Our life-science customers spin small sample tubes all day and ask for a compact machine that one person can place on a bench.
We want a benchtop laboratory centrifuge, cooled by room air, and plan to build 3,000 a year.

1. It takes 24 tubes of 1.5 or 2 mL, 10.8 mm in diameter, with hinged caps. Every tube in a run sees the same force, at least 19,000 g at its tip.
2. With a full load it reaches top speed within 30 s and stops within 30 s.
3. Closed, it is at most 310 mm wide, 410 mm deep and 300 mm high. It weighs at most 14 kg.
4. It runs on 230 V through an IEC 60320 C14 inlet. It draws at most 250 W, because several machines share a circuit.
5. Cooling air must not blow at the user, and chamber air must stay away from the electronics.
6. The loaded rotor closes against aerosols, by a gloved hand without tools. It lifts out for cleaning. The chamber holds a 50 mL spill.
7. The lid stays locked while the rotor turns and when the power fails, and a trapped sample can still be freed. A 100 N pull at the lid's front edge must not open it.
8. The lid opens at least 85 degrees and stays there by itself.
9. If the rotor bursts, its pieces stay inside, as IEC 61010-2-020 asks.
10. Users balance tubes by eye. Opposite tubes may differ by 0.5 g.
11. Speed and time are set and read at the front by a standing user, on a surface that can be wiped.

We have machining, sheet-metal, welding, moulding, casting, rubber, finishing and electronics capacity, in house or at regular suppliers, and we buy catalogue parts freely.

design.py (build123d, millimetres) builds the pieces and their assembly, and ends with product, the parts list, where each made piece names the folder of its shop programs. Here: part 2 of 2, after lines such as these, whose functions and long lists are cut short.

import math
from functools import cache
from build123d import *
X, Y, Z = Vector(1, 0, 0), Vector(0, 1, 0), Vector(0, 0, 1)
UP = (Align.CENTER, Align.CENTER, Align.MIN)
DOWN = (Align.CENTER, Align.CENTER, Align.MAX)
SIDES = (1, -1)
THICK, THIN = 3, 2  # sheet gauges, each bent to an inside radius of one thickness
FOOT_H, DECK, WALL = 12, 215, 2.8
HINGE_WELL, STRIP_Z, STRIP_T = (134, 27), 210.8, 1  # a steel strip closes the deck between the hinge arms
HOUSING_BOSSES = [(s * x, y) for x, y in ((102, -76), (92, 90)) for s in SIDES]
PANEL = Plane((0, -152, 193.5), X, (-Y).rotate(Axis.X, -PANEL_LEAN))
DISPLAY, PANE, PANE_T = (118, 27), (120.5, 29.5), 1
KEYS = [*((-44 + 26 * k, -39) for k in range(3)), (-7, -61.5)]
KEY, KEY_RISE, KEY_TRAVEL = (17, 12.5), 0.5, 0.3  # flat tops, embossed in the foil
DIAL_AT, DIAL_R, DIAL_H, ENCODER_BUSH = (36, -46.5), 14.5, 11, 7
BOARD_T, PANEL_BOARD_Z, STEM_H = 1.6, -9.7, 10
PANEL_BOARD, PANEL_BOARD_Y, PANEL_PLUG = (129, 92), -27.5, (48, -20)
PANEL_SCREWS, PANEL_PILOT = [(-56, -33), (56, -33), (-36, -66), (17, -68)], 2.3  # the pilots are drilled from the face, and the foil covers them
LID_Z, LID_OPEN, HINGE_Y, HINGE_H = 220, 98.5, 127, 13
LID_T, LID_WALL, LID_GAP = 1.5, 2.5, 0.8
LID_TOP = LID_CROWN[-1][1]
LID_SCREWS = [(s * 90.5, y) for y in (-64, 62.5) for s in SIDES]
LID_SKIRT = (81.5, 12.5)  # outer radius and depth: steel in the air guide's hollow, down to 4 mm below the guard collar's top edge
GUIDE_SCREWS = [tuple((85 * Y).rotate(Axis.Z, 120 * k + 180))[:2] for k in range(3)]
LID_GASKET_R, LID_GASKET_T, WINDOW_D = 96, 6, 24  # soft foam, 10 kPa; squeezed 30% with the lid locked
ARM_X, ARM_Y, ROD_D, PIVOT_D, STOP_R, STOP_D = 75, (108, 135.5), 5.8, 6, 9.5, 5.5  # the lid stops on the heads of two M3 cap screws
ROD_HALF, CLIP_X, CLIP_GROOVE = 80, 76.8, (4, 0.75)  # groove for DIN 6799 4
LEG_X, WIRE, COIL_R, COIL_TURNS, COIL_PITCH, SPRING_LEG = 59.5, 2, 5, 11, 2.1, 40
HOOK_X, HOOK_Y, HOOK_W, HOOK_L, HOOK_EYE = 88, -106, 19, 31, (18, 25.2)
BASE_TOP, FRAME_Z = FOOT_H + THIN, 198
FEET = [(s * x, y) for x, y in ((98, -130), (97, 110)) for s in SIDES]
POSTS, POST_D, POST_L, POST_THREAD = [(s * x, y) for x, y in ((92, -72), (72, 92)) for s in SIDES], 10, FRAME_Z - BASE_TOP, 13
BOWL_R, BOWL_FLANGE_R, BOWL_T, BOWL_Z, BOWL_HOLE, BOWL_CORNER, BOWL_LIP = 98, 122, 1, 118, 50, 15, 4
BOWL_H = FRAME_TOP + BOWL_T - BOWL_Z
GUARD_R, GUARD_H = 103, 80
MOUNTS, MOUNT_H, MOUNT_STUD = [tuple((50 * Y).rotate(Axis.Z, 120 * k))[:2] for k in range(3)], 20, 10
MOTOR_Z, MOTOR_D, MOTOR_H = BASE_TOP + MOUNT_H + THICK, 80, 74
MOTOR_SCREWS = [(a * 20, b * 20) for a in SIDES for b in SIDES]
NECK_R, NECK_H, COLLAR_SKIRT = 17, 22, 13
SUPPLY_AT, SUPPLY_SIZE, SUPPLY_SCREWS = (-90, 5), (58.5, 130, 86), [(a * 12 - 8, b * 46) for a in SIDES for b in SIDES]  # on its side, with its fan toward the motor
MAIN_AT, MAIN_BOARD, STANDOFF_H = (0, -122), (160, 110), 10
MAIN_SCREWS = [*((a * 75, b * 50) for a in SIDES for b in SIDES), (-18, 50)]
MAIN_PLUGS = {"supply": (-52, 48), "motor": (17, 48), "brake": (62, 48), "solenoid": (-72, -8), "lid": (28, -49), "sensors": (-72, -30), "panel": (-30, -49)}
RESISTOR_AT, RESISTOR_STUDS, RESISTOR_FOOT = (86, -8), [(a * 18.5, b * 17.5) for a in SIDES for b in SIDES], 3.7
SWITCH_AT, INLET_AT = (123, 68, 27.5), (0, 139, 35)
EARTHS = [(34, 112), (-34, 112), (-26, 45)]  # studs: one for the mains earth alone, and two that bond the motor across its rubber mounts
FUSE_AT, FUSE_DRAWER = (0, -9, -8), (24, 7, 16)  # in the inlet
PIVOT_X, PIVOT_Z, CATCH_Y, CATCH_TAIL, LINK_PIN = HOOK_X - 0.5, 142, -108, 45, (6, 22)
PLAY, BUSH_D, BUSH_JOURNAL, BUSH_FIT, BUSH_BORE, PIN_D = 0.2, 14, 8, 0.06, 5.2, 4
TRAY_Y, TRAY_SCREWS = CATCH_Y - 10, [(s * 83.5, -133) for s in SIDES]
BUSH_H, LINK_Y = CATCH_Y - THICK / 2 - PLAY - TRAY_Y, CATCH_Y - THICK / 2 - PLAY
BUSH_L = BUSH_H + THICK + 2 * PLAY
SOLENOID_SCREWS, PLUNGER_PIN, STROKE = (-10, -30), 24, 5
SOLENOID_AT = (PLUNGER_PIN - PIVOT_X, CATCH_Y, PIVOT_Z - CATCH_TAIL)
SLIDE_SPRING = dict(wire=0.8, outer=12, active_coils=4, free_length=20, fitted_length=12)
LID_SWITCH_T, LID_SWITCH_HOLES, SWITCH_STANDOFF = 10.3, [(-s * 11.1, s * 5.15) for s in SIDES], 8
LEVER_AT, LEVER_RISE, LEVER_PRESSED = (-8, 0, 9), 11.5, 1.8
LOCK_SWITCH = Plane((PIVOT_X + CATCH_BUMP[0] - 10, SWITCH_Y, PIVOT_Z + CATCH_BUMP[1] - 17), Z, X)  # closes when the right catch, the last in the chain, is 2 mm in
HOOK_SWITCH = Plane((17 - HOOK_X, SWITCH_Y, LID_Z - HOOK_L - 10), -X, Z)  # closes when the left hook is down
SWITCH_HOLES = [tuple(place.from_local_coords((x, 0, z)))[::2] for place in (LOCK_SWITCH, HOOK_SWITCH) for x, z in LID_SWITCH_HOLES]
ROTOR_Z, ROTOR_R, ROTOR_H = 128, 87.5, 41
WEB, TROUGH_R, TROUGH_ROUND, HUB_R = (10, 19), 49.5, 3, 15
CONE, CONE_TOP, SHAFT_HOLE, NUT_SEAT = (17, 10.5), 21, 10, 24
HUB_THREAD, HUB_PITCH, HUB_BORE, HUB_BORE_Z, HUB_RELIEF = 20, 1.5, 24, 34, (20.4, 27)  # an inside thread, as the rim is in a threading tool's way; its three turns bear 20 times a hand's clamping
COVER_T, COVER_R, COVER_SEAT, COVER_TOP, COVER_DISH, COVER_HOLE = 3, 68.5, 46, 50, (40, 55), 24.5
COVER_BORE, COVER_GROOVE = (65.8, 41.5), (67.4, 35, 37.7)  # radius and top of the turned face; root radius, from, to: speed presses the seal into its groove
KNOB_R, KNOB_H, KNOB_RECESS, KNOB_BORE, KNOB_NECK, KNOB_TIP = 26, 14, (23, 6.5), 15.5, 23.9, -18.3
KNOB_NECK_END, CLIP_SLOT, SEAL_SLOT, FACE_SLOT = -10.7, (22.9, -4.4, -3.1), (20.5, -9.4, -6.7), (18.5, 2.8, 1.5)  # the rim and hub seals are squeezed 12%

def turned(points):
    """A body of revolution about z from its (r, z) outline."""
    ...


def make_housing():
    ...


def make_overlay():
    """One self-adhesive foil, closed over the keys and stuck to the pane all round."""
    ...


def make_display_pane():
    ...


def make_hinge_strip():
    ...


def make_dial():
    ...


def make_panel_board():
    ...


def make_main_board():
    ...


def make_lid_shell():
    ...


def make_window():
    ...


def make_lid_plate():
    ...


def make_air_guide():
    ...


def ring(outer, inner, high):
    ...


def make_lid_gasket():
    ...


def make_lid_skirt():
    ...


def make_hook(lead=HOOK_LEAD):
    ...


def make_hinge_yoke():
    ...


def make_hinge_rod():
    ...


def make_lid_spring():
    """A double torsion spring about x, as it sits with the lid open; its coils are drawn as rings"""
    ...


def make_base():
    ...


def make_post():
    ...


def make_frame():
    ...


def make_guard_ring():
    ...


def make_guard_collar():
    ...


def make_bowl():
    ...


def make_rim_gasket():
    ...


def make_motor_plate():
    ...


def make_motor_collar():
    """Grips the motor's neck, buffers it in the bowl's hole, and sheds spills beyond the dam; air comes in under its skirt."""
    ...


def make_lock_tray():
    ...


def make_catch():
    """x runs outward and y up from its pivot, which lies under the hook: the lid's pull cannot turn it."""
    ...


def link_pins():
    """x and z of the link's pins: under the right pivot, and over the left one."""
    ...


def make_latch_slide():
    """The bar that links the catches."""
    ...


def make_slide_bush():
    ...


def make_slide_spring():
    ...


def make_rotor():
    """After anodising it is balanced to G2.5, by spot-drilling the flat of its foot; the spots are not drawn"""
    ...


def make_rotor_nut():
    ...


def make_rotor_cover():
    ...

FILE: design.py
def make_cover_knob():
    (rr, deep), neck, thread, (fr, fw, fd) = KNOB_RECESS, KNOB_NECK / 2, HUB_THREAD / 2, FACE_SLOT
    groove = lambda d, low, high: [(neck, low), (d / 2, low), (d / 2, high), (neck, high)]
    return turned([
        (KNOB_BORE / 2, KNOB_TIP), (thread - 1, KNOB_TIP), (thread, KNOB_TIP + 0.4), (thread, KNOB_NECK_END - 2.5), (thread - 1.1, KNOB_NECK_END - 2.5), (thread - 1.1, KNOB_NECK_END),
        (neck, KNOB_NECK_END), *groove(*SEAL_SLOT), *groove(*CLIP_SLOT), (neck, 0),  # for an O-ring of 2 mm and a DIN 471 ring
        (fr - fw / 2, 0), (fr - fw / 2, fd), (fr + fw / 2, fd), (fr + fw / 2, 0), (KNOB_R - 0.5, 0), (KNOB_R, 0.5), (KNOB_R, KNOB_H - 0.8), (KNOB_R - 0.8, KNOB_H),
        (rr + 0.5, KNOB_H), (rr, KNOB_H - 0.5), (rr, KNOB_H - deep, 0.4), (KNOB_BORE / 2, KNOB_H - deep)])


# Bought parts, modelled simply

def screw(d, length, head_d, head_h, cross=True):
    with BuildPart() as part:
        add(turned([(0, -length), (d / 2, -length), (d / 2, 0), (head_d / 2, 0), (head_d / 2, head_h, 0.7 * head_h), (0, head_h)]))
        with BuildSketch(Plane.XY.offset(head_h)):
            if cross:
                Rectangle(d, d / 4)
                Rectangle(d / 4, d)
            else:
                RegularPolygon(0.3 * d, 6, major_radius=False)
        extrude(amount=-0.6 * head_h, mode=Mode.SUBTRACT)
    return part.part


def nut(d, flats, high):
    with BuildPart() as part:
        with BuildSketch():
            RegularPolygon(flats / 2, 6, major_radius=False)
            Circle(d / 2, mode=Mode.SUBTRACT)
        extrude(amount=high)
    return part.part


def clip(bore, outer, t, gap):
    with BuildPart() as part:
        add(ring(outer / 2, bore / 2, t))
        with Locations((0, outer / 2)):
            Box(gap, outer, 3 * t, mode=Mode.SUBTRACT)
    return part.part


def o_ring(bore, cord):
    return Torus((bore + cord) / 2, cord / 2)


def make_mount():
    return turned([(0, -MOUNT_STUD), (2.5, -MOUNT_STUD), (2.5, 0), (8, 0), (8, MOUNT_H), (2.5, MOUNT_H), (2.5, MOUNT_H + MOUNT_STUD), (0, MOUNT_H + MOUNT_STUD)])


def make_motor():
    with BuildPart() as motor:
        add(turned([(0, 0), (MOTOR_D / 2, 0), (MOTOR_D / 2, MOTOR_H, 1.5), (NECK_R, MOTOR_H), (NECK_R, MOTOR_H + NECK_H), (8.55, MOTOR_H + NECK_H), (8.55, 20), (0, 20)]))
        with Locations(MOTOR_SCREWS):
            Cylinder(2.5, 10, align=UP, mode=Mode.SUBTRACT)
    return motor.part


def make_motor_shaft():
    low = MOTOR_Z + 20 - ROTOR_Z
    return turned([(0, low), (CONE[0] / 2, low), (CONE[0] / 2, WEB[0]), (CONE[1] / 2, CONE_TOP), (4, CONE_TOP), (4, NUT_SEAT + 10), (0, NUT_SEAT + 10)])


def make_power_supply():
    with BuildPart() as supply:
        wide, long, high = SUPPLY_SIZE
        with Locations((43 - wide) / 2 * X):
            Box(43, long, high, align=UP)
        with Locations((wide / 2, 0, high / 2)):  # fan
            Box(wide - 43, 60, 60, align=(Align.MAX, Align.CENTER, Align.CENTER))
        with Locations(SUPPLY_SCREWS):
            Cylinder(1.5, 6, align=UP, mode=Mode.SUBTRACT)
    return supply.part


def make_brake_resistor():
    with BuildPart() as resistor:
        Box(47.5, 65, RESISTOR_FOOT, align=UP)
        Box(26, 65, 24, align=UP)
        with Locations((0, 0, 12)):
            Box(3, 88, 2)
        with Locations(RESISTOR_STUDS):
            Cylinder(2.2, 10, mode=Mode.SUBTRACT)
    return resistor.part


def make_inlet():
    with BuildPart() as inlet:
        Box(34.5, 30.5, 3, align=UP)
        Box(31, 27, 20, align=DOWN)
        with BuildSketch(Plane.XZ):  # snap arms
            Polygon((-16.2, -THIN), (-15, -8), (15, -8), (16.2, -THIN), align=None)
        extrude(amount=4, both=True)
        with Locations((0, 4, -14)):
            Box(24, 16, 20, align=UP, mode=Mode.SUBTRACT)
        with Locations((7, 2, 0), (-7, 2, 0), (0, 6, 0)):
            with Locations((0, 0, -15)):
                Box(2, 4, 28)
        with Locations((0, FUSE_AT[1], 3)):
            Box(*FUSE_DRAWER, align=DOWN, mode=Mode.SUBTRACT)
    return inlet.part


def make_fuse_drawer():
    with BuildPart() as drawer:
        with Locations((0, FUSE_AT[1], 3)):
            Box(*FUSE_DRAWER, align=DOWN)
        with Locations(FUSE_AT), Locations((0, 1)):
            Box(20.2, 7.2, 5.3, mode=Mode.SUBTRACT)
    return drawer.part


def make_mains_switch():
    """Its rocker is drawn fixed"""
    with BuildPart() as switch:
        Box(21, 15, 2, align=UP)
        Box(19, 12.7, 11, align=DOWN)
        Box(7.8, 4.8, 17, align=DOWN)
        with BuildSketch(Plane.XZ):
            Polygon((-8.3, 2), (8.3, 2), (8.3, 5), (-8.3, 3), align=None)
        extrude(amount=5, both=True)
    return switch.part


def make_solenoid():
    with BuildPart() as solenoid:
        Box(26, 20, 40, align=DOWN)
        Cylinder(4.55, 28 + STROKE, align=DOWN, mode=Mode.SUBTRACT)
        with Locations([Plane((0, 10, z), z_dir=Y) for z in SOLENOID_SCREWS]):
            Cylinder(1.5, 5, align=DOWN, mode=Mode.SUBTRACT)
    return solenoid.part


def make_solenoid_plunger():
    seat = SLIDE_SPRING["fitted_length"]
    with BuildPart() as plunger:
        add(turned([(0, -28), (4.5, -28), (4.5, seat), (3.5, seat), (3.5, seat + 0.95), (4.5, seat + 0.95), (4.5, PLUNGER_PIN + 5), (0, PLUNGER_PIN + 5)]))
        with Locations((0, 0, PLUNGER_PIN)):
            Box(10, THICK + 1, 16, mode=Mode.SUBTRACT)
            Cylinder(1.5, 10, rotation=(90, 0, 0), mode=Mode.SUBTRACT)
    return plunger.part


def make_link_pin():
    r, grip = PIN_D / 2, THIN + THICK + 2 * PLAY
    return turned([(0, -1.2), (3.5, -1.2), (3.5, 0), (r, 0), (r, grip), (1.6, grip), (1.6, grip + 0.65), (r, grip + 0.65), (r, grip + 2), (0, grip + 2)])


def make_lid_switch():
    with BuildPart() as switch:
        Box(27.8, LID_SWITCH_T, 16)
        with Locations([(x, 0, z) for x, z in LID_SWITCH_HOLES]):
            Cylinder(1.55, 12, rotation=(90, 0, 0), mode=Mode.SUBTRACT)
        with Locations((-17, 0, -5), (-17, 0, 1)):
            Box(8, 4.8, 0.8)
    return switch.part


def make_lid_switch_lever():
    return Rot(0, -LEVER_RISE, 0) * (Pos(13.75, 0, 0) * Box(27.5, 4.3, 0.4) + Cylinder(1, 4.3, rotation=(90, 0, 0)))


def make_key_switch():
    return Box(12, 12, 3.5, align=UP) - Pos(0, 0, 2) * Cylinder(3.55, 2, align=UP)


def make_key_stem():
    return Pos(0, 0, 2 + KEY_TRAVEL) * Cylinder(3.5, STEM_H - 2 - KEY_TRAVEL, align=UP)


def make_encoder():
    return Box(12, 12, 6.5, align=UP) + Cylinder(ENCODER_BUSH / 2, 11.5, align=UP) - Pos(0, 0, 2) * Cylinder(3.03, 12, align=UP)


def make_encoder_shaft():
    return Pos(0, 0, 2) * Cylinder(3, 16.5, align=UP) - Pos(0, 3.5, 12) * Box(8, 4, 8, align=UP)


if __name__ == "__main__":
    FLIP, ALONG_X, BACKWARD = Rot(180, 0, 0), Rot(0, 90, 0), Rot(-90, 0, 0)
    HINGE = Pos(0, HINGE_Y, LID_Z + HINGE_H)
    LID = HINGE * Rot(-LID_OPEN, 0, 0) * Pos(0, -HINGE_Y, -HINGE_H)
    FACE = PANEL.location
    BOARD = FACE * Pos(0, 0, PANEL_BOARD_Z)
    ROTOR, KNOB = Pos(0, 0, ROTOR_Z), Pos(0, 0, ROTOR_Z + COVER_SEAT)

    SOLENOID, LID_SWITCHES = Plane(SOLENOID_AT, -Z, -X).location, [LOCK_SWITCH.location, HOOK_SWITCH.location]
    CATCHES = [Plane((s * PIVOT_X, CATCH_Y, PIVOT_Z), s * X, -s * Y).location for s in SIDES]
    PIVOTS = [Pos(s * PIVOT_X, TRAY_Y, PIVOT_Z) * BACKWARD for s in SIDES]
    LINK_PINS = [Pos(x, LINK_Y - THIN, z) * BACKWARD for x, z in link_pins()]
    INLET, SUPPLY, RESISTOR = Plane(INLET_AT, -X, Y).location, Pos(*SUPPLY_AT, BASE_TOP), Pos(*RESISTOR_AT, BASE_TOP)
    SWITCH_SEATS = [Pos(x, TRAY_Y - THICK, z) * BACKWARD for x, z in SWITCH_HOLES]
    EARTH_SEATS = [(Pos(*point, z), t) for point, (z, t) in zip(EARTHS, ((BASE_TOP, THIN), (BASE_TOP, THIN), (MOTOR_Z, THICK)))]
    MAIN_Z = FOOT_H + STANDOFF_H

    def copies(piece, points, z=0, on=Location(), turn=Location()):
        return [on * Pos(x, y, z) * turn * piece for x, y in points]

    m3x6, m5x12, mount_nut = screw(3, 6, 5.6, 2.4), screw(5, 12, 9.5, 2.75, False), nut(5, 8, 6.2)
    small_tapper, large_tapper = screw(2.9, 9.5, 5.5, 2.4), screw(3.5, 13, 6.6, 2.9)
    hook, lid_switch, lever, e_clip = make_hook(), make_lid_switch(), make_lid_switch_lever(), clip(4, 9, 0.7, 3.3)
    catch, bush, link_pin, m3x16, m5x16 = make_catch(), make_slide_bush(), make_link_pin(), screw(3, 16, 5.6, 2.4), screw(5, 16, 9.5, 2.75, False)
    stud, tag, m4_washer, m4_nut = Cylinder(2, 12, align=UP), ring(4.5, 2.15, 0.8), ring(4.5, 2.15, 0.5), nut(4, 7, 5)
    stop_screw = ring(STOP_D / 2, 1.3, 3) + Cylinder(1.5, 4, align=DOWN)

    assembly = Compound(children=[
        Location() * make_housing(),  # Housing-1
        FACE * make_overlay(),  # Overlay-1
        FACE * Pos(0, 0, -PANE_T) * make_display_pane(),  # Display pane-1
        Pos(0, sum(ARM_Y) / 2, STRIP_Z) * make_hinge_strip(),  # Hinge strip-1
        FACE * Pos(DIAL_AT) * make_dial(),  # Dial-1
        BOARD * Pos(0, 0, -BOARD_T) * make_panel_board(),  # Panel board-1
        BOARD * Box(126, 33, 6.4, align=UP),  # Display-1
        *copies(make_key_switch(), KEYS, 0, BOARD),  # Key switch
        *copies(make_key_stem(), KEYS, 0, BOARD),  # Key stem
        BOARD * Pos(DIAL_AT) * make_encoder(),  # Encoder-1
        BOARD * Pos(DIAL_AT) * make_encoder_shaft(),  # Encoder shaft-1
        *copies(small_tapper, PANEL_SCREWS, -BOARD_T, BOARD, FLIP),  # Panel screw
        Pos(0, 0, FRAME_Z) * make_frame(),  # Frame-1
        Pos(0, 0, FRAME_Z - GUARD_H) * make_guard_ring(),  # Guard ring-1
        Pos(0, 0, BOWL_Z) * make_bowl(),  # Bowl-1
        Pos(0, 0, BOWL_Z + BOWL_H) * make_guard_collar(),  # Guard collar-1
        Pos(0, 0, BOWL_Z + BOWL_H) * make_rim_gasket(),  # Rim gasket-1
        *copies(make_post(), POSTS, BASE_TOP + POST_L / 2),  # Post
        *copies(m5x12, POSTS, BOWL_Z + BOWL_H),  # Bowl screw
        *copies(large_tapper, HOUSING_BOSSES, FRAME_Z, turn=FLIP),  # Housing screw
        Location() * make_lock_tray(),  # Lock tray-1
        *copies(m5x12, TRAY_SCREWS, FRAME_Z - THICK, turn=FLIP),  # Tray screw
        *[place * catch for place in CATCHES],  # Catch
        *[place * bush for place in PIVOTS],  # Slide bush
        *[place * Pos(0, 0, BUSH_L) * ring(5, 2.65, 1) for place in PIVOTS],  # Pivot washer
        *[place * Pos(0, 0, BUSH_L + 1) * m5x16 for place in PIVOTS],  # Pivot screw
        Location() * make_latch_slide(),  # Latch slide-1
        *[place * link_pin for place in LINK_PINS],  # Link pin
        *[place * Pos(0, 0, THIN + THICK + 2 * PLAY) * clip(3.2, 7, 0.6, 2.7) for place in LINK_PINS],  # Link clip
        SOLENOID * make_solenoid(),  # Solenoid-1
        SOLENOID * make_solenoid_plunger(),  # Solenoid plunger-1
        SOLENOID * make_slide_spring(),  # Slide spring-1
        SOLENOID * Pos(0, 0, SLIDE_SPRING["fitted_length"]) * clip(7, 14, 0.9, 5.8),  # Plunger clip-1
        SOLENOID * Pos(0, -4, PLUNGER_PIN) * BACKWARD * ring(1.5, 0.9, 8),  # Plunger pin-1
        *[SOLENOID * Pos(0, 10 + THICK, z) * BACKWARD * m3x6 for z in SOLENOID_SCREWS],  # Solenoid screw
        *[place * lid_switch for place in LID_SWITCHES],  # Lid switch
        *[place * Pos(LEVER_AT) * Rot(0, turn, 0) * lever for place, turn in zip(LID_SWITCHES, (LEVER_RISE - LEVER_PRESSED, 0))],  # Lid switch lever
        *[place * ring(2.1, 1.5, SWITCH_STANDOFF) for place in SWITCH_SEATS],  # Switch standoff
        *[place * Pos(0, 0, SWITCH_STANDOFF + LID_SWITCH_T) * m3x16 for place in SWITCH_SEATS],  # Switch screw
        Pos(0, 0, FOOT_H) * make_base(),  # Base-1
        *copies(Cone(8.4, 10, FOOT_H, align=DOWN), FEET, FOOT_H),  # Foot
        *copies(m5x12, POSTS, FOOT_H, turn=FLIP),  # Base screw
        *copies(make_mount(), MOUNTS, BASE_TOP),  # Motor mount
        *copies(mount_nut, MOUNTS, MOTOR_Z),  # Mount nut
        *copies(mount_nut, MOUNTS, FOOT_H, turn=FLIP),  # Mount nut
        Pos(0, 0, MOTOR_Z - THICK) * make_motor_plate(),  # Motor plate-1
        Pos(0, 0, MOTOR_Z) * make_motor(),  # Motor-1
        ROTOR * make_motor_shaft(),  # Motor shaft-1
        *copies(ring(5, 2.65, 0.5), MOTOR_SCREWS, MOTOR_Z - THICK, turn=FLIP),  # Motor washer
        *copies(m5x12, MOTOR_SCREWS, MOTOR_Z - THICK - 0.5, turn=FLIP),  # Motor screw
        Pos(0, 0, MOTOR_Z + MOTOR_H) * make_motor_collar(),  # Motor collar-1
        SUPPLY * make_power_supply(),  # Power supply-1
        *copies(m3x6, SUPPLY_SCREWS, FOOT_H, Pos(SUPPLY_AT), FLIP),  # Supply screw
        *copies(ring(2.1, 1.5, STANDOFF_H), MAIN_SCREWS, FOOT_H, Pos(MAIN_AT)),  # Standoff
        Pos(*MAIN_AT, MAIN_Z) * make_main_board(),  # Main board-1
        *copies(m3x6, MAIN_SCREWS, MAIN_Z + BOARD_T, Pos(MAIN_AT)),  # Board screw
        RESISTOR * make_brake_resistor(),  # Brake resistor-1
        *copies(stud, RESISTOR_STUDS, -THIN, RESISTOR),  # Resistor stud
        *copies(m4_nut, RESISTOR_STUDS, RESISTOR_FOOT, RESISTOR),  # Resistor nut
        INLET * make_inlet(),  # Mains inlet-1
        INLET * make_fuse_drawer(),  # Fuse drawer-1
        INLET * Pos(FUSE_AT) * ALONG_X * Cylinder(2.6, 20),  # Fuse-1
        Plane(SWITCH_AT, Y, X).location * make_mains_switch(),  # Mains switch-1
        *[seat * Pos(0, 0, -t) * stud for seat, t in EARTH_SEATS],  # Earth stud
        *[seat * tag for seat, t in EARTH_SEATS],  # Earth tag
        *[seat * Pos(0, 0, 0.8) * m4_washer for seat, t in EARTH_SEATS],  # Earth washer
        *[seat * Pos(0, 0, 1.3) * m4_nut for seat, t in EARTH_SEATS],  # Earth nut
        LID * make_lid_plate(),  # Lid plate-1
        *[LID * Pos(s * HOOK_X, HOOK_Y) * Rot(0, 0, 90 - 90 * s) * hook for s in SIDES],  # Hook
        LID * make_hinge_yoke(),  # Hinge yoke-1
        LID * Pos(0, 0, -LID_SKIRT[1]) * make_lid_skirt(),  # Lid skirt-1
        LID * make_air_guide(),  # Air guide-1
        *copies(small_tapper, GUIDE_SCREWS, LID_T, LID),  # Guide screw
        LID * Pos(0, 0, -LID_GASKET_T) * make_lid_gasket(),  # Lid gasket-1
        LID * make_lid_shell(),  # Lid shell-1
        LID * Pos(0, 0, LID_TOP - LID_WALL) * make_window(),  # Window-1
        *copies(screw(4.2, 13, 8, 3.4), LID_SCREWS, 0, LID, FLIP),  # Lid screw
        HINGE * ALONG_X * make_hinge_rod(),  # Hinge rod-1
        *[HINGE * Rot(0, 90 * s, 0) * Pos(0, 0, CLIP_X) * e_clip for s in SIDES],  # Rod clip
        *[HINGE * Pos(s * (ARM_X - THICK / 2), 0, STOP_R) * Rot(0, -90 * s, 0) * stop_screw for s in SIDES],  # Stop screw
        HINGE * make_lid_spring(),  # Lid spring-1
        ROTOR * make_rotor(),  # Rotor-1
        ROTOR * Pos(0, 0, NUT_SEAT) * make_rotor_nut(),  # Rotor nut-1
        ROTOR * Pos(0, 0, sum(COVER_GROOVE[1:]) / 2) * o_ring(131, 2),  # Rim seal-1
        ROTOR * make_rotor_cover(),  # Rotor cover-1
        KNOB * make_cover_knob(),  # Cover knob-1
        KNOB * Pos(0, 0, FACE_SLOT[2] / 2) * o_ring(35, 2),  # Flange seal-1
        KNOB * Pos(0, 0, sum(SEAL_SLOT[1:]) / 2) * o_ring(20, 2),  # Hub seal-1
        KNOB * Pos(0, 0, CLIP_SLOT[1]) * clip(CLIP_SLOT[0], 30, 1.2, 3),  # Knob clip-1
    ])

    def each(name, count):
        return [f"{name}-{k + 1}" for k in range(count)]

    def made(name, material, finish, **more):
        return {name: {"folder": name.lower().replace(" ", "_"), "material": material, "finish": finish, **more}}

    def thread(male, d, pitch, start, end):
        return {"male": male, "d": d, "pitch": pitch, "from": start, "to": end}

    def put(names, way=Z, travel=40, **more):
        return {"put": [names] if isinstance(names, str) else names, "from": way, "travel": travel, **more}

    def at(place, *point):
        return (place * Pos(*point)).position

    def wire(finish, *points, d=2):
        return {"d": d, "finish": finish + " plastic", "through": [["frame", p, way] for p, way in points]}

    def plug(name, x=0):
        """The way into a plug or screw terminal of the main board, x beside its first pin."""
        pad = at(Pos(*MAIN_AT, MAIN_Z + BOARD_T) * Pos(MAIN_PLUGS[name]), x, 0, 0)
        out, mouth = (Y, pad + (0, 4, 3)) if name in ("supply", "motor", "brake") else (Z, pad + 3 * Z)
        return (mouth + 10 * out, -out), (mouth, -out)

    WHITE, OUT, LID_UP = "#f1f0ec plastic", PANEL.z_dir, Z.rotate(Axis.X, -LID_OPEN)
    # At 15000 rpm the air takes about 115 W. Limited to 12 A and 500 W, the full rotor's 5.8 kJ run up in about 24 s, and brake in about 22 s.
    MOTOR = {"bought": "brushless motor 48 V 200 W 15000 rpm, 0.35 N m peak, with Hall sensors, thermal sensor and tapered shaft", "material": "steel"}
    PULL = {"bought": "pull solenoid 48 V 48 W at 10% duty, 20 N at its 5 mm stroke", "material": "steel", "finish": "zinc steel"}
    MICRO = {"bought": "sealed microswitch with hinge lever and gold contacts, 30 V 0.1 A", "material": "PBT-GF30 V0", "finish": "black plastic"}
    TACT = {"bought": "tactile switch 12 x 12 x 10", "material": "PA6", "finish": "black plastic"}
    ENCODER = {"bought": "rotary encoder 12 mm with detents, 6 mm flatted shaft", "material": "zinc"}
    SOCKET = {"bought": "snap-in fused mains inlet IEC 60320 C14, 250 V 10 A", "material": "PA6 V0", "finish": "black plastic"}
    STANDARD = {  # machine screws without a spring washer go in with thread-locker, which is not listed as a join
        "TAPPING 2.9x9.5": ["Panel screw", "Guide screw"], "TAPPING 3.5x13": ["Housing screw"], "TAPPING 4.2x13": ["Lid screw"],
        "ISO7380 M5x12": ["Bowl screw", "Base screw", "Motor screw", "Tray screw"], "ISO7045 M3x6": ["Solenoid screw", "Supply screw", "Board screw"],
        "ISO7045 M3x16": ["Switch screw"], "ISO7380 M5x16": ["Pivot screw"], "ISO7089 M5": ["Pivot washer"], "ISO4762 M3x4": ["Stop screw"], "DIN6799 4": ["Rod clip"],
        "DIN6799 3.2": ["Link clip"], "DIN6799 7": ["Plunger clip"], "STANDOFF M3x8": ["Switch standoff"], "DIN137 M4": ["Earth washer"], "DIN137 M5": ["Motor washer"],
        "ISO7040 M5": ["Mount nut"], "ISO10511 M4": ["Earth nut", "Resistor nut"], "STUD M4x12": ["Earth stud", "Resistor stud"], "STANDOFF M3x10": ["Standoff"], "FOOT 20x12": ["Foot"],
        "SWITCH rocker": ["Mains switch"], "ORING 131x2": ["Rim seal"], "ORING 35x2": ["Flange seal"], "ORING 20x2": ["Hub seal"]}  # the rings and the knob's thread take silicone grease
    LID_PIECES = ["Lid plate-1", "Lid skirt-1", *each("Hook", 2), "Hinge yoke-1", "Air guide-1", *each("Guide screw", 3), "Lid gasket-1", "Lid shell-1", "Window-1", *each("Lid screw", 4)]
    CLINCHED = [*each("Earth stud", 2), *each("Resistor stud", 4), *each("Standoff", 5)]
    KEY_NAMES = ["pulse key", "door key", "select key", "start key"]
    UNLOCKED = {"latch": STROKE}
    WAY = (5.08, 2.5)  # pitch of terminals and of plugs

    product = {
        "name": "Benchtop microcentrifuge, 24 places",
        "yearly": 3000,
        "pieces": {
            **made("Housing", "ABS V0", WHITE), **made("Lid shell", "ABS", WHITE), **made("Air guide", "ABS", WHITE),
            **made("Display pane", "PC", "clear"), **made("Dial", "ABS", WHITE), **made("Window", "PC", "clear"), **made("Overlay", "PET", "#4a84d6 plastic", flexible=True),
            **made("Panel board", "FR4", "green plastic"), **made("Main board", "FR4", "green plastic"),
            **made("Base", "galvanised steel DX51D", "zinc steel"), **made("Lock tray", "galvanised steel DX51D", "zinc steel"),
            **made("Motor plate", "galvanised steel DX51D", "zinc steel"), **made("Post", "free-cutting steel 11SMnPb30", "zinc steel"),
            **made("Frame", "mild steel S235", "nickel"), **made("Guard ring", "mild steel S235", "nickel"),
            **made("Bowl", "stainless steel 304", "stainless steel"), **made("Rim gasket", "rubber EPDM", "black rubber"),
            **made("Guard collar", "stainless steel 304", "stainless steel"), **made("Hinge strip", "stainless steel 304", "stainless steel"),
            **made("Motor collar", "rubber EPDM", "black rubber"), **made("Lid gasket", "foam", "black rubber"),
            **made("Catch", "stainless steel 304", "stainless steel"), **made("Latch slide", "stainless steel 304", "stainless steel"), **made("Slide bush", "brass C360", "brass"),
            **made("Slide spring", "stainless steel 304", "stainless steel"), **made("Lid spring", "spring steel", "blackened steel"),
            **made("Lid plate", "structural steel S355", "#c2bba4 paint"), **made("Lid skirt", "structural steel S355", "#c2bba4 paint"), **made("Hook", "stainless steel 304", "stainless steel"),
            **made("Hinge yoke", "stainless steel 304", "stainless steel"), **made("Hinge rod", "stainless steel 303", "stainless steel"),
            **made("Rotor", "aluminium 7075-T6", "#181818 anodised aluminium", threads=[thread(False, HUB_THREAD, HUB_PITCH, HUB_BORE_Z * Z, HUB_RELIEF[1] * Z)]),
            **made("Cover knob", "aluminium 6061-T6", "#2424a8 anodised aluminium", threads=[thread(True, HUB_THREAD, HUB_PITCH, KNOB_TIP * Z, (KNOB_NECK_END - 2.5) * Z)]),
            **made("Rotor cover", "aluminium 5052-H32", "#181818 anodised aluminium"), **made("Rotor nut", "stainless steel 303", "stainless steel"),
            **{name: {"bought": size} for size, names in STANDARD.items() for name in names},
            "Motor": {**MOTOR, "finish": "aluminium", "grams": 2200, "threads": [thread(False, 5, 0.8, (x, y, 0), (x, y, 10)) for x, y in MOTOR_SCREWS]},
            "Motor shaft": {**MOTOR, "grams": 160, "threads": [thread(True, 8, 1.25, (NUT_SEAT + 10) * Z, CONE_TOP * Z)]},
            "Motor mount": {"bought": "rubber vibration mount 16 x 20 with M5 x 10 studs", "material": "rubber NR", "finish": "black rubber", "grams": 13,
                            "threads": [thread(True, 5, 0.8, -MOUNT_STUD * Z, 0 * Z), thread(True, 5, 0.8, (MOUNT_H + MOUNT_STUD) * Z, MOUNT_H * Z)]},
            "Solenoid": {**PULL, "grams": 100, "threads": [thread(False, 3, 0.5, (0, 10, z), (0, 5, z)) for z in SOLENOID_SCREWS]},
            "Solenoid plunger": {**PULL, "grams": 28},
            "Lid switch": {**MICRO, "grams": 6}, "Lid switch lever": MICRO, "Key switch": TACT, "Key stem": TACT, "Encoder": ENCODER, "Encoder shaft": ENCODER,
            "Display": {"bought": "LCD 126 x 33 with LED backlight, 5 V, I2C", "material": "glass", "finish": "#a3a396 plastic", "grams": 45},
            "Power supply": {"bought": "enclosed power supply 230 V to 48 V 500 W, 130 x 86 x 58.5, with fan, mains filter and overload protection", "material": "aluminium", "grams": 580,
                             "threads": [thread(False, 3, 0.5, (x, y, 0), (x, y, 6)) for x, y in SUPPLY_SCREWS]},
            "Brake resistor": {"bought": "aluminium-clad resistor 10 ohm 100 W with 110 C thermal cut-out in series", "material": "aluminium", "grams": 115},
            "Mains inlet": {**SOCKET, "grams": 16}, "Fuse drawer": SOCKET, "Fuse": {"bought": "fuse 5 x 20, T4A 250 V", "material": "glass", "grams": 1},
            "Plunger pin": {"bought": "spring pin ISO 8752 3x8", "material": "spring steel"},
            "Link pin": {"bought": "clevis pin 4 mm, 5.4 mm grip, grooved for DIN 6799 3.2", "material": "steel", "finish": "zinc steel"},
            "Earth tag": {"bought": "ring terminal M4", "material": "brass"},
            "Knob clip": {"bought": "circlip DIN 471 24x1.2", "material": "stainless spring steel 301", "flexible": True}},
        "bodies": {
            "frame": ["Base-1"], "lid": LID_PIECES,
            "latch": ["Solenoid plunger-1", "Plunger pin-1", "Plunger clip-1"],
            "right catch": ["Catch-1"], "left catch": ["Catch-2"], "link": ["Latch slide-1", *each("Link pin", 2), *each("Link clip", 2)],
            "rotor": ["Motor shaft-1", "Rotor-1", "Rotor nut-1"],  # the rotor also lifts off once its nut is undone
            "knob": ["Cover knob-1", "Flange seal-1", "Hub seal-1", "Knob clip-1"], "cover": ["Rotor cover-1", "Rim seal-1"],
            "dial": ["Dial-1", "Encoder shaft-1"],
            **{name: [f"Key stem-{k}"] for k, name in enumerate(KEY_NAMES, 1)},
            **{f"lid switch {k}": [f"Lid switch lever-{k}"] for k in (1, 2)}},

        "joins": [
            *([piece, "Housing-1", "glue"] for piece in ("Overlay-1", "Display pane-1", "Hinge strip-1")), ["Overlay-1", "Display pane-1", "glue"],
            ["Window-1", "Lid shell-1", "glue"], ["Lid gasket-1", "Lid plate-1", "glue"], ["Motor collar-1", "Motor-1", "press"],
            ["Rim gasket-1", "Bowl-1", "glue"],  # its light lip alone would not keep its outlet at the duct
            *([foot, "Base-1", "glue"] for foot in each("Foot", 4)),
            ["Guard ring-1", "Frame-1", "weld"], ["Guard collar-1", "Bowl-1", "weld"], ["Lid skirt-1", "Lid plate-1", "weld"],  # stitch welds
            *([piece, "Lid plate-1", "weld"] for piece in ("Hook-1", "Hook-2", "Hinge yoke-1")),  # spot welds, in a jig that holds both tips and the pivot
            *([piece, "Panel board-1", "solder"] for piece in ("Display-1", "Encoder-1", *each("Key switch", 4))),  # the display is also taped down
            ["Dial-1", "Encoder shaft-1", "press"], ["Plunger pin-1", "Solenoid plunger-1", "press"],
            *([piece, "Base-1", "press"] for piece in CLINCHED), ["Earth stud-3", "Motor plate-1", "press"], *([piece, "Lock tray-1", "press"] for piece in each("Switch standoff", 4)),  # self-clinching
            ["Mains inlet-1", "Base-1", "snap"], ["Mains switch-1", "Base-1", "snap"]],
        "joints": [
            {"name": "latch", "type": "slide", "on": "frame", "moves": "latch", "at": SOLENOID_AT, "axis": X, "range": [0, STROKE]},
            *({"name": name, "type": "hinge", "on": "frame", "moves": name, "at": place.position, "axis": s * Y} for name, s, place in zip(("right catch", "left catch"), SIDES, CATCHES)),
            {"name": "link", "type": "hinge", "on": "left catch", "moves": "link", "at": LINK_PINS[1].position, "axis": Y},
            {"name": "lid", "type": "hinge", "on": "frame", "moves": "lid", "at": HINGE.position, "axis": X, "range": [0, LID_OPEN],
             "after": UNLOCKED},  # only opening needs this; in shutting, the hooks cam the catches aside
            {"name": "rotor", "type": "hinge", "on": "frame", "moves": "rotor", "at": ROTOR.position, "axis": Z},
            {"name": "knob", "type": "screw", "on": "rotor", "moves": "knob", "at": KNOB.position, "axis": Z, "pitch": HUB_PITCH, "range": [0, 1800],
             "comes_out": True, "holds_by": ["Hub seal-1", "Rotor-1"]},
            {"name": "cover", "type": "slide", "on": "rotor", "moves": "cover", "at": KNOB.position, "axis": Z, "range": [0, 5 * HUB_PITCH], "comes_out": True},
            {"name": "dial", "type": "hinge", "on": "frame", "moves": "dial", "at": at(FACE, *DIAL_AT), "axis": OUT, "holds_by": ["Encoder-1", "Encoder shaft-1"]},
            *({"name": name, "type": "slide", "on": "frame", "moves": name, "at": at(FACE, *key), "axis": -OUT, "range": [0, KEY_TRAVEL]} for name, key in zip(KEY_NAMES, KEYS)),
            *({"name": f"lid switch {k}", "type": "hinge", "on": "frame", "moves": f"lid switch {k}", "at": at(place, *LEVER_AT), "axis": axis, "range": span}
              for k, place, axis, span in zip((1, 2), LID_SWITCHES, (-Y, -Y), ([LEVER_PRESSED - LEVER_RISE, 2], [0, 13])))],
        "loops": [
            {"between": ["left catch", "latch"], "type": "slot", "at": at(SOLENOID, 0, 0, PLUNGER_PIN), "axis": Y, "along": Z},
            {"between": ["link", "right catch"], "at": LINK_PINS[0].position, "axis": Y}],
        "stops": [
            {"joint": "lid", "at": 0, "between": ["Hinge yoke-1", "Stop screw-1"]},
            {"joint": "lid", "at": LID_OPEN, "between": ["Lid gasket-1", "Housing-1"]},
            {"joint": "latch", "at": 0, "between": ["Catch-1", "Lock tray-1"]}, {"joint": "latch", "at": STROKE, "between": ["Solenoid plunger-1", "Solenoid-1"]}],
        "followers": [
            *({"joint": f"lid switch {k}", "between": [f"Lid switch lever-{k}", piece], "toward": -1} for k, piece in ((1, "Catch-1"), (2, "Hook-2"))),
            {"joint": "cover", "between": ["Rotor cover-1", "Knob clip-1"], "toward": -1}],  # the knob turns in the cover, and its clip lifts it
        "bends": [["Lid gasket-1", "Housing-1"]],  # the foam is squeezed by 2 of its 6 mm, not bent aside
        "springs": [
            {"copy": "Slide spring-1", "from": ["frame", SOLENOID_AT], "to": ["latch", at(SOLENOID, 0, 0, SLIDE_SPRING["fitted_length"])]},
            {"copy": "Lid spring-1", "from": ["frame", (LEG_X, HINGE_Y + COIL_R, FRAME_Z + 1)], "to": ["lid", at(LID, 20, HINGE_Y - SPRING_LEG, HINGE_H + COIL_R)]}],
        "cables": [  # drawn without their plugs (on mains, fully insulated), ties and the slack that lets the base be lowered
            wire("brown", (at(INLET, -7, 2, -29), -Y), ((30, 82, 40), X), (at(Pos(SWITCH_AT), -17, 3, 0), X)),
            wire("brown", (at(Pos(SWITCH_AT), -17, -3, 0), -X), ((0, 74, 70), -X), ((-60, 80, 70), -X), (at(SUPPLY, 6, 65, 70), -Y)),
            wire("blue", (at(INLET, 7, 2, -29), -Y), ((-50, 80, 58), -X), (at(SUPPLY, 6, 65, 58), -Y)),
            wire("#7ab82a", (at(INLET, 0, 6, -29), -Y), ((18, 90, 28), X), (at(EARTH_SEATS[0][0], 0, -4.4, 1), Y - Z)),
            wire("#7ab82a", (at(EARTH_SEATS[1][0], 0, -4.4, 1), -Y + Z), ((-28, 70, 48), -Y), (at(EARTH_SEATS[2][0], 0, 4.4, 1), -Y - Z)),
            *(wire(colour, (at(SUPPLY, 10, -65, 58 - 8 * k), -Y), ((-62 - 6 * k, -68, 60 - 8 * k), X), *plug("supply", -WAY[0] * k), d=2.5) for k, colour in enumerate(("red", "black"))),
            *(wire(colour, (at(Pos(0, 0, MOTOR_Z) * Rot(0, 0, 14 - 6 * k), 0, -MOTOR_D / 2, 28), -Y), ((13 - 4.5 * k, -53, 45), -Z), *plug("motor", -WAY[0] * k), d=2.5) for k, colour in enumerate(("yellow", "green", "blue"))),
            wire("grey", ((0, -MOTOR_D / 2, MOTOR_Z + 38), -Y), *plug("sensors", 2.5 * WAY[1]), d=4),
            wire("white", (at(RESISTOR, 0, 42, 13), Z), (at(RESISTOR, -22, 10, 36), -Y), *plug("brake", -WAY[0])),
            wire("white", (at(RESISTOR, 0, -42, 13), Z), *plug("brake")),
            *(wire(colour, (at(SOLENOID, 13, 0, 4 * k - 36), -Z), *plug("solenoid", WAY[1] * k), d=1.5) for k, colour in enumerate(("red", "black"))),
            *(wire("orange", (at(LID_SWITCHES[0], -21, 0, z), -Z), ((62 + 4 * k, -101, 95), -Z), *plug("lid", WAY[1] * k), d=1.5) for k, z in enumerate((-5, 1))),
            *(wire("orange", (at(LID_SWITCHES[1], -21, 0, z), X), ((-30 + 4 * k, -112, 169 + 2 * k), X), ((-14 + 4 * k, -126, 162), -Y - Z), *plug("lid", WAY[1] * (k + 2)), d=1.5) for k, z in enumerate((-5, 1))),
            wire("grey", (at(BOARD * Pos(PANEL_PLUG), -2 * WAY[1], 0, -BOARD_T), -OUT), ((36, -136, 135), -Z), *plug("panel", 2 * WAY[1]), d=4)],
        "order": [
            {"group": "panel", "steps": [
                put("Panel board-1", OUT), put("Display-1", OUT), put(["Encoder-1", "Encoder shaft-1"], OUT),
                *(put(list(unit), OUT) for unit in zip(each("Key switch", 4), each("Key stem", 4)))]},
            {"group": "catches", "steps": [put("Latch slide-1", Y), put(each("Catch", 2), Y), put(each("Link pin", 2), -Y), put(each("Link clip", 2), Z, 10)]},
            {"group": "solenoid", "steps": [put(["Solenoid-1", "Solenoid plunger-1"]), put("Slide spring-1", -X), put("Plunger clip-1", Y, 15)]},
            {"group": "lock", "steps": [
                put("Lock tray-1"), put(each("Switch standoff", 4), -Y), put(each("Slide bush", 2), Y), put("@catches", Y), put(each("Pivot washer", 2), Y), put(each("Pivot screw", 2), Y),
                put("@solenoid", X, 20), put(each("Solenoid screw", 2), -Y), put("Plunger pin-1", Y),
                *(put([f"Lid switch-{k}", f"Lid switch lever-{k}"], Y) for k in (1, 2)), put(each("Switch screw", 4), Y)]},
            {"group": "bowl", "steps": [put("Bowl-1"), put("Guard collar-1")]},
            {"group": "chamber", "steps": [
                put("Frame-1"), put("Guard ring-1", -Z), put("@lock", -Z, 100), put(each("Tray screw", 2), -Z, 120),
                put("@bowl", Z, 130), put(each("Post", 4), -Z), put(each("Bowl screw", 4)), put("Rim gasket-1")]},
            {"group": "drive", "steps": [
                put("Motor plate-1"), put("Earth stud-3", -Z), put(["Motor-1", "Motor shaft-1"]), put(each("Motor washer", 4), -Z), put(each("Motor screw", 4), -Z)]},
            {"group": "fuse", "steps": [put("Fuse drawer-1"), put("Fuse-1")]},
            {"group": "base", "steps": [
                put("Base-1"), put(CLINCHED, -Z), put(each("Foot", 4), -Z),
                put("Mains inlet-1", Y), put("@fuse", Y), put("Mains switch-1", X), put(each("Motor mount", 3)), put(each("Mount nut", 6)[3:], -Z), put("@drive"), put(each("Mount nut", 3)),
                *(put(each(f"Earth {part}", 3)) for part in ("tag", "washer", "nut")),
                put("Power supply-1"), put(each("Supply screw", 4), -Z), put("Main board-1"), put(each("Board screw", 5)), put("Brake resistor-1"), put(each("Resistor nut", 4))]},
            {"group": "inner lid", "steps": [
                put("Lid plate-1", LID_UP), put([*each("Hook", 2), "Hinge yoke-1"], LID_UP), put("Lid skirt-1", -LID_UP), put("Air guide-1", -LID_UP), put(each("Guide screw", 3), LID_UP), put("Lid gasket-1", -LID_UP)]},
            {"group": "outer lid", "steps": [put("Lid shell-1", LID_UP), put("Window-1", -LID_UP, 80)]},
            put("Housing-1"), {"put": ["@panel"], "path": [-15 * OUT, -230 * Z]}, put(each("Panel screw", 4), -OUT),
            put("Display pane-1", OUT), put("Overlay-1", OUT), put("Dial-1", OUT), put("Hinge strip-1"),
            put("@chamber", -Z, 250), put(each("Housing screw", 4), -Z, 200), put("@base", -Z, 170), put(each("Base screw", 4), -Z),
            put("Stop screw-1", -X, 20), put("Stop screw-2", X, 20), put("Lid spring-1", Z, 60), put("@inner lid", -Y, 60), put("Hinge rod-1", X, 200), put("Rod clip-1", -Y, 10), put("Rod clip-2", -Y, 10),
            {"put": ["@outer lid"], "path": [2 * LID_UP, 80 * Y]}, put(each("Lid screw", 4), -LID_UP),
            {"group": "cover", "steps": [put("Cover knob-1"), put("Flange seal-1", -Z), put("Rotor cover-1", -Z), put("Knob clip-1", -Z), put("Hub seal-1", -Z), put("Rim seal-1", -Z)]},
            put("Motor collar-1", Z, 110), put("Rotor-1", Z, 100), put("Rotor nut-1", Z, 80), put("@cover", Z, 80)],
        "show": [
            {"move": {"knob": 720}, "seconds": 0.6}, {"move": {"knob": 0}, "seconds": 0.6},
            {"move": {"dial": 180}, "light": True, "seconds": 0.5},
            {"move": UNLOCKED, "seconds": 0.1}, {"move": {"lid": LID_OPEN}, "seconds": 1.2}, {"move": {"latch": 0}, "seconds": 0.2},
            {"move": {"start key": KEY_TRAVEL}, "seconds": 0.2}, {"move": {"start key": 0}, "seconds": 0.1},
            {"move": {"rotor": 2880}, "seconds": 1.5, "steady": True},
            {"move": UNLOCKED, "seconds": 0.2}, {"move": {"lid": 0}, "seconds": 1.2}, {"move": {"latch": 0}, "seconds": 0.1}],
        "spec": {
            "volts": 230, "watts": 200, "grams": 12000,  # the rating for steady running; the run-up peaks at 540 W
            "work": [{"drive": "latch", "by": "motor", "out": "latch", "travel": STROKE, "newtons": 9, "rated": 20}],  # a solenoid, against the dry friction of hooks that pull with 15 N
            "loads": [{"joint": "lid", "newtons": 40}, {"joint": "rotor", "newton_metres": 0.35}]}}  # the machine tips before the open lid takes 40 N
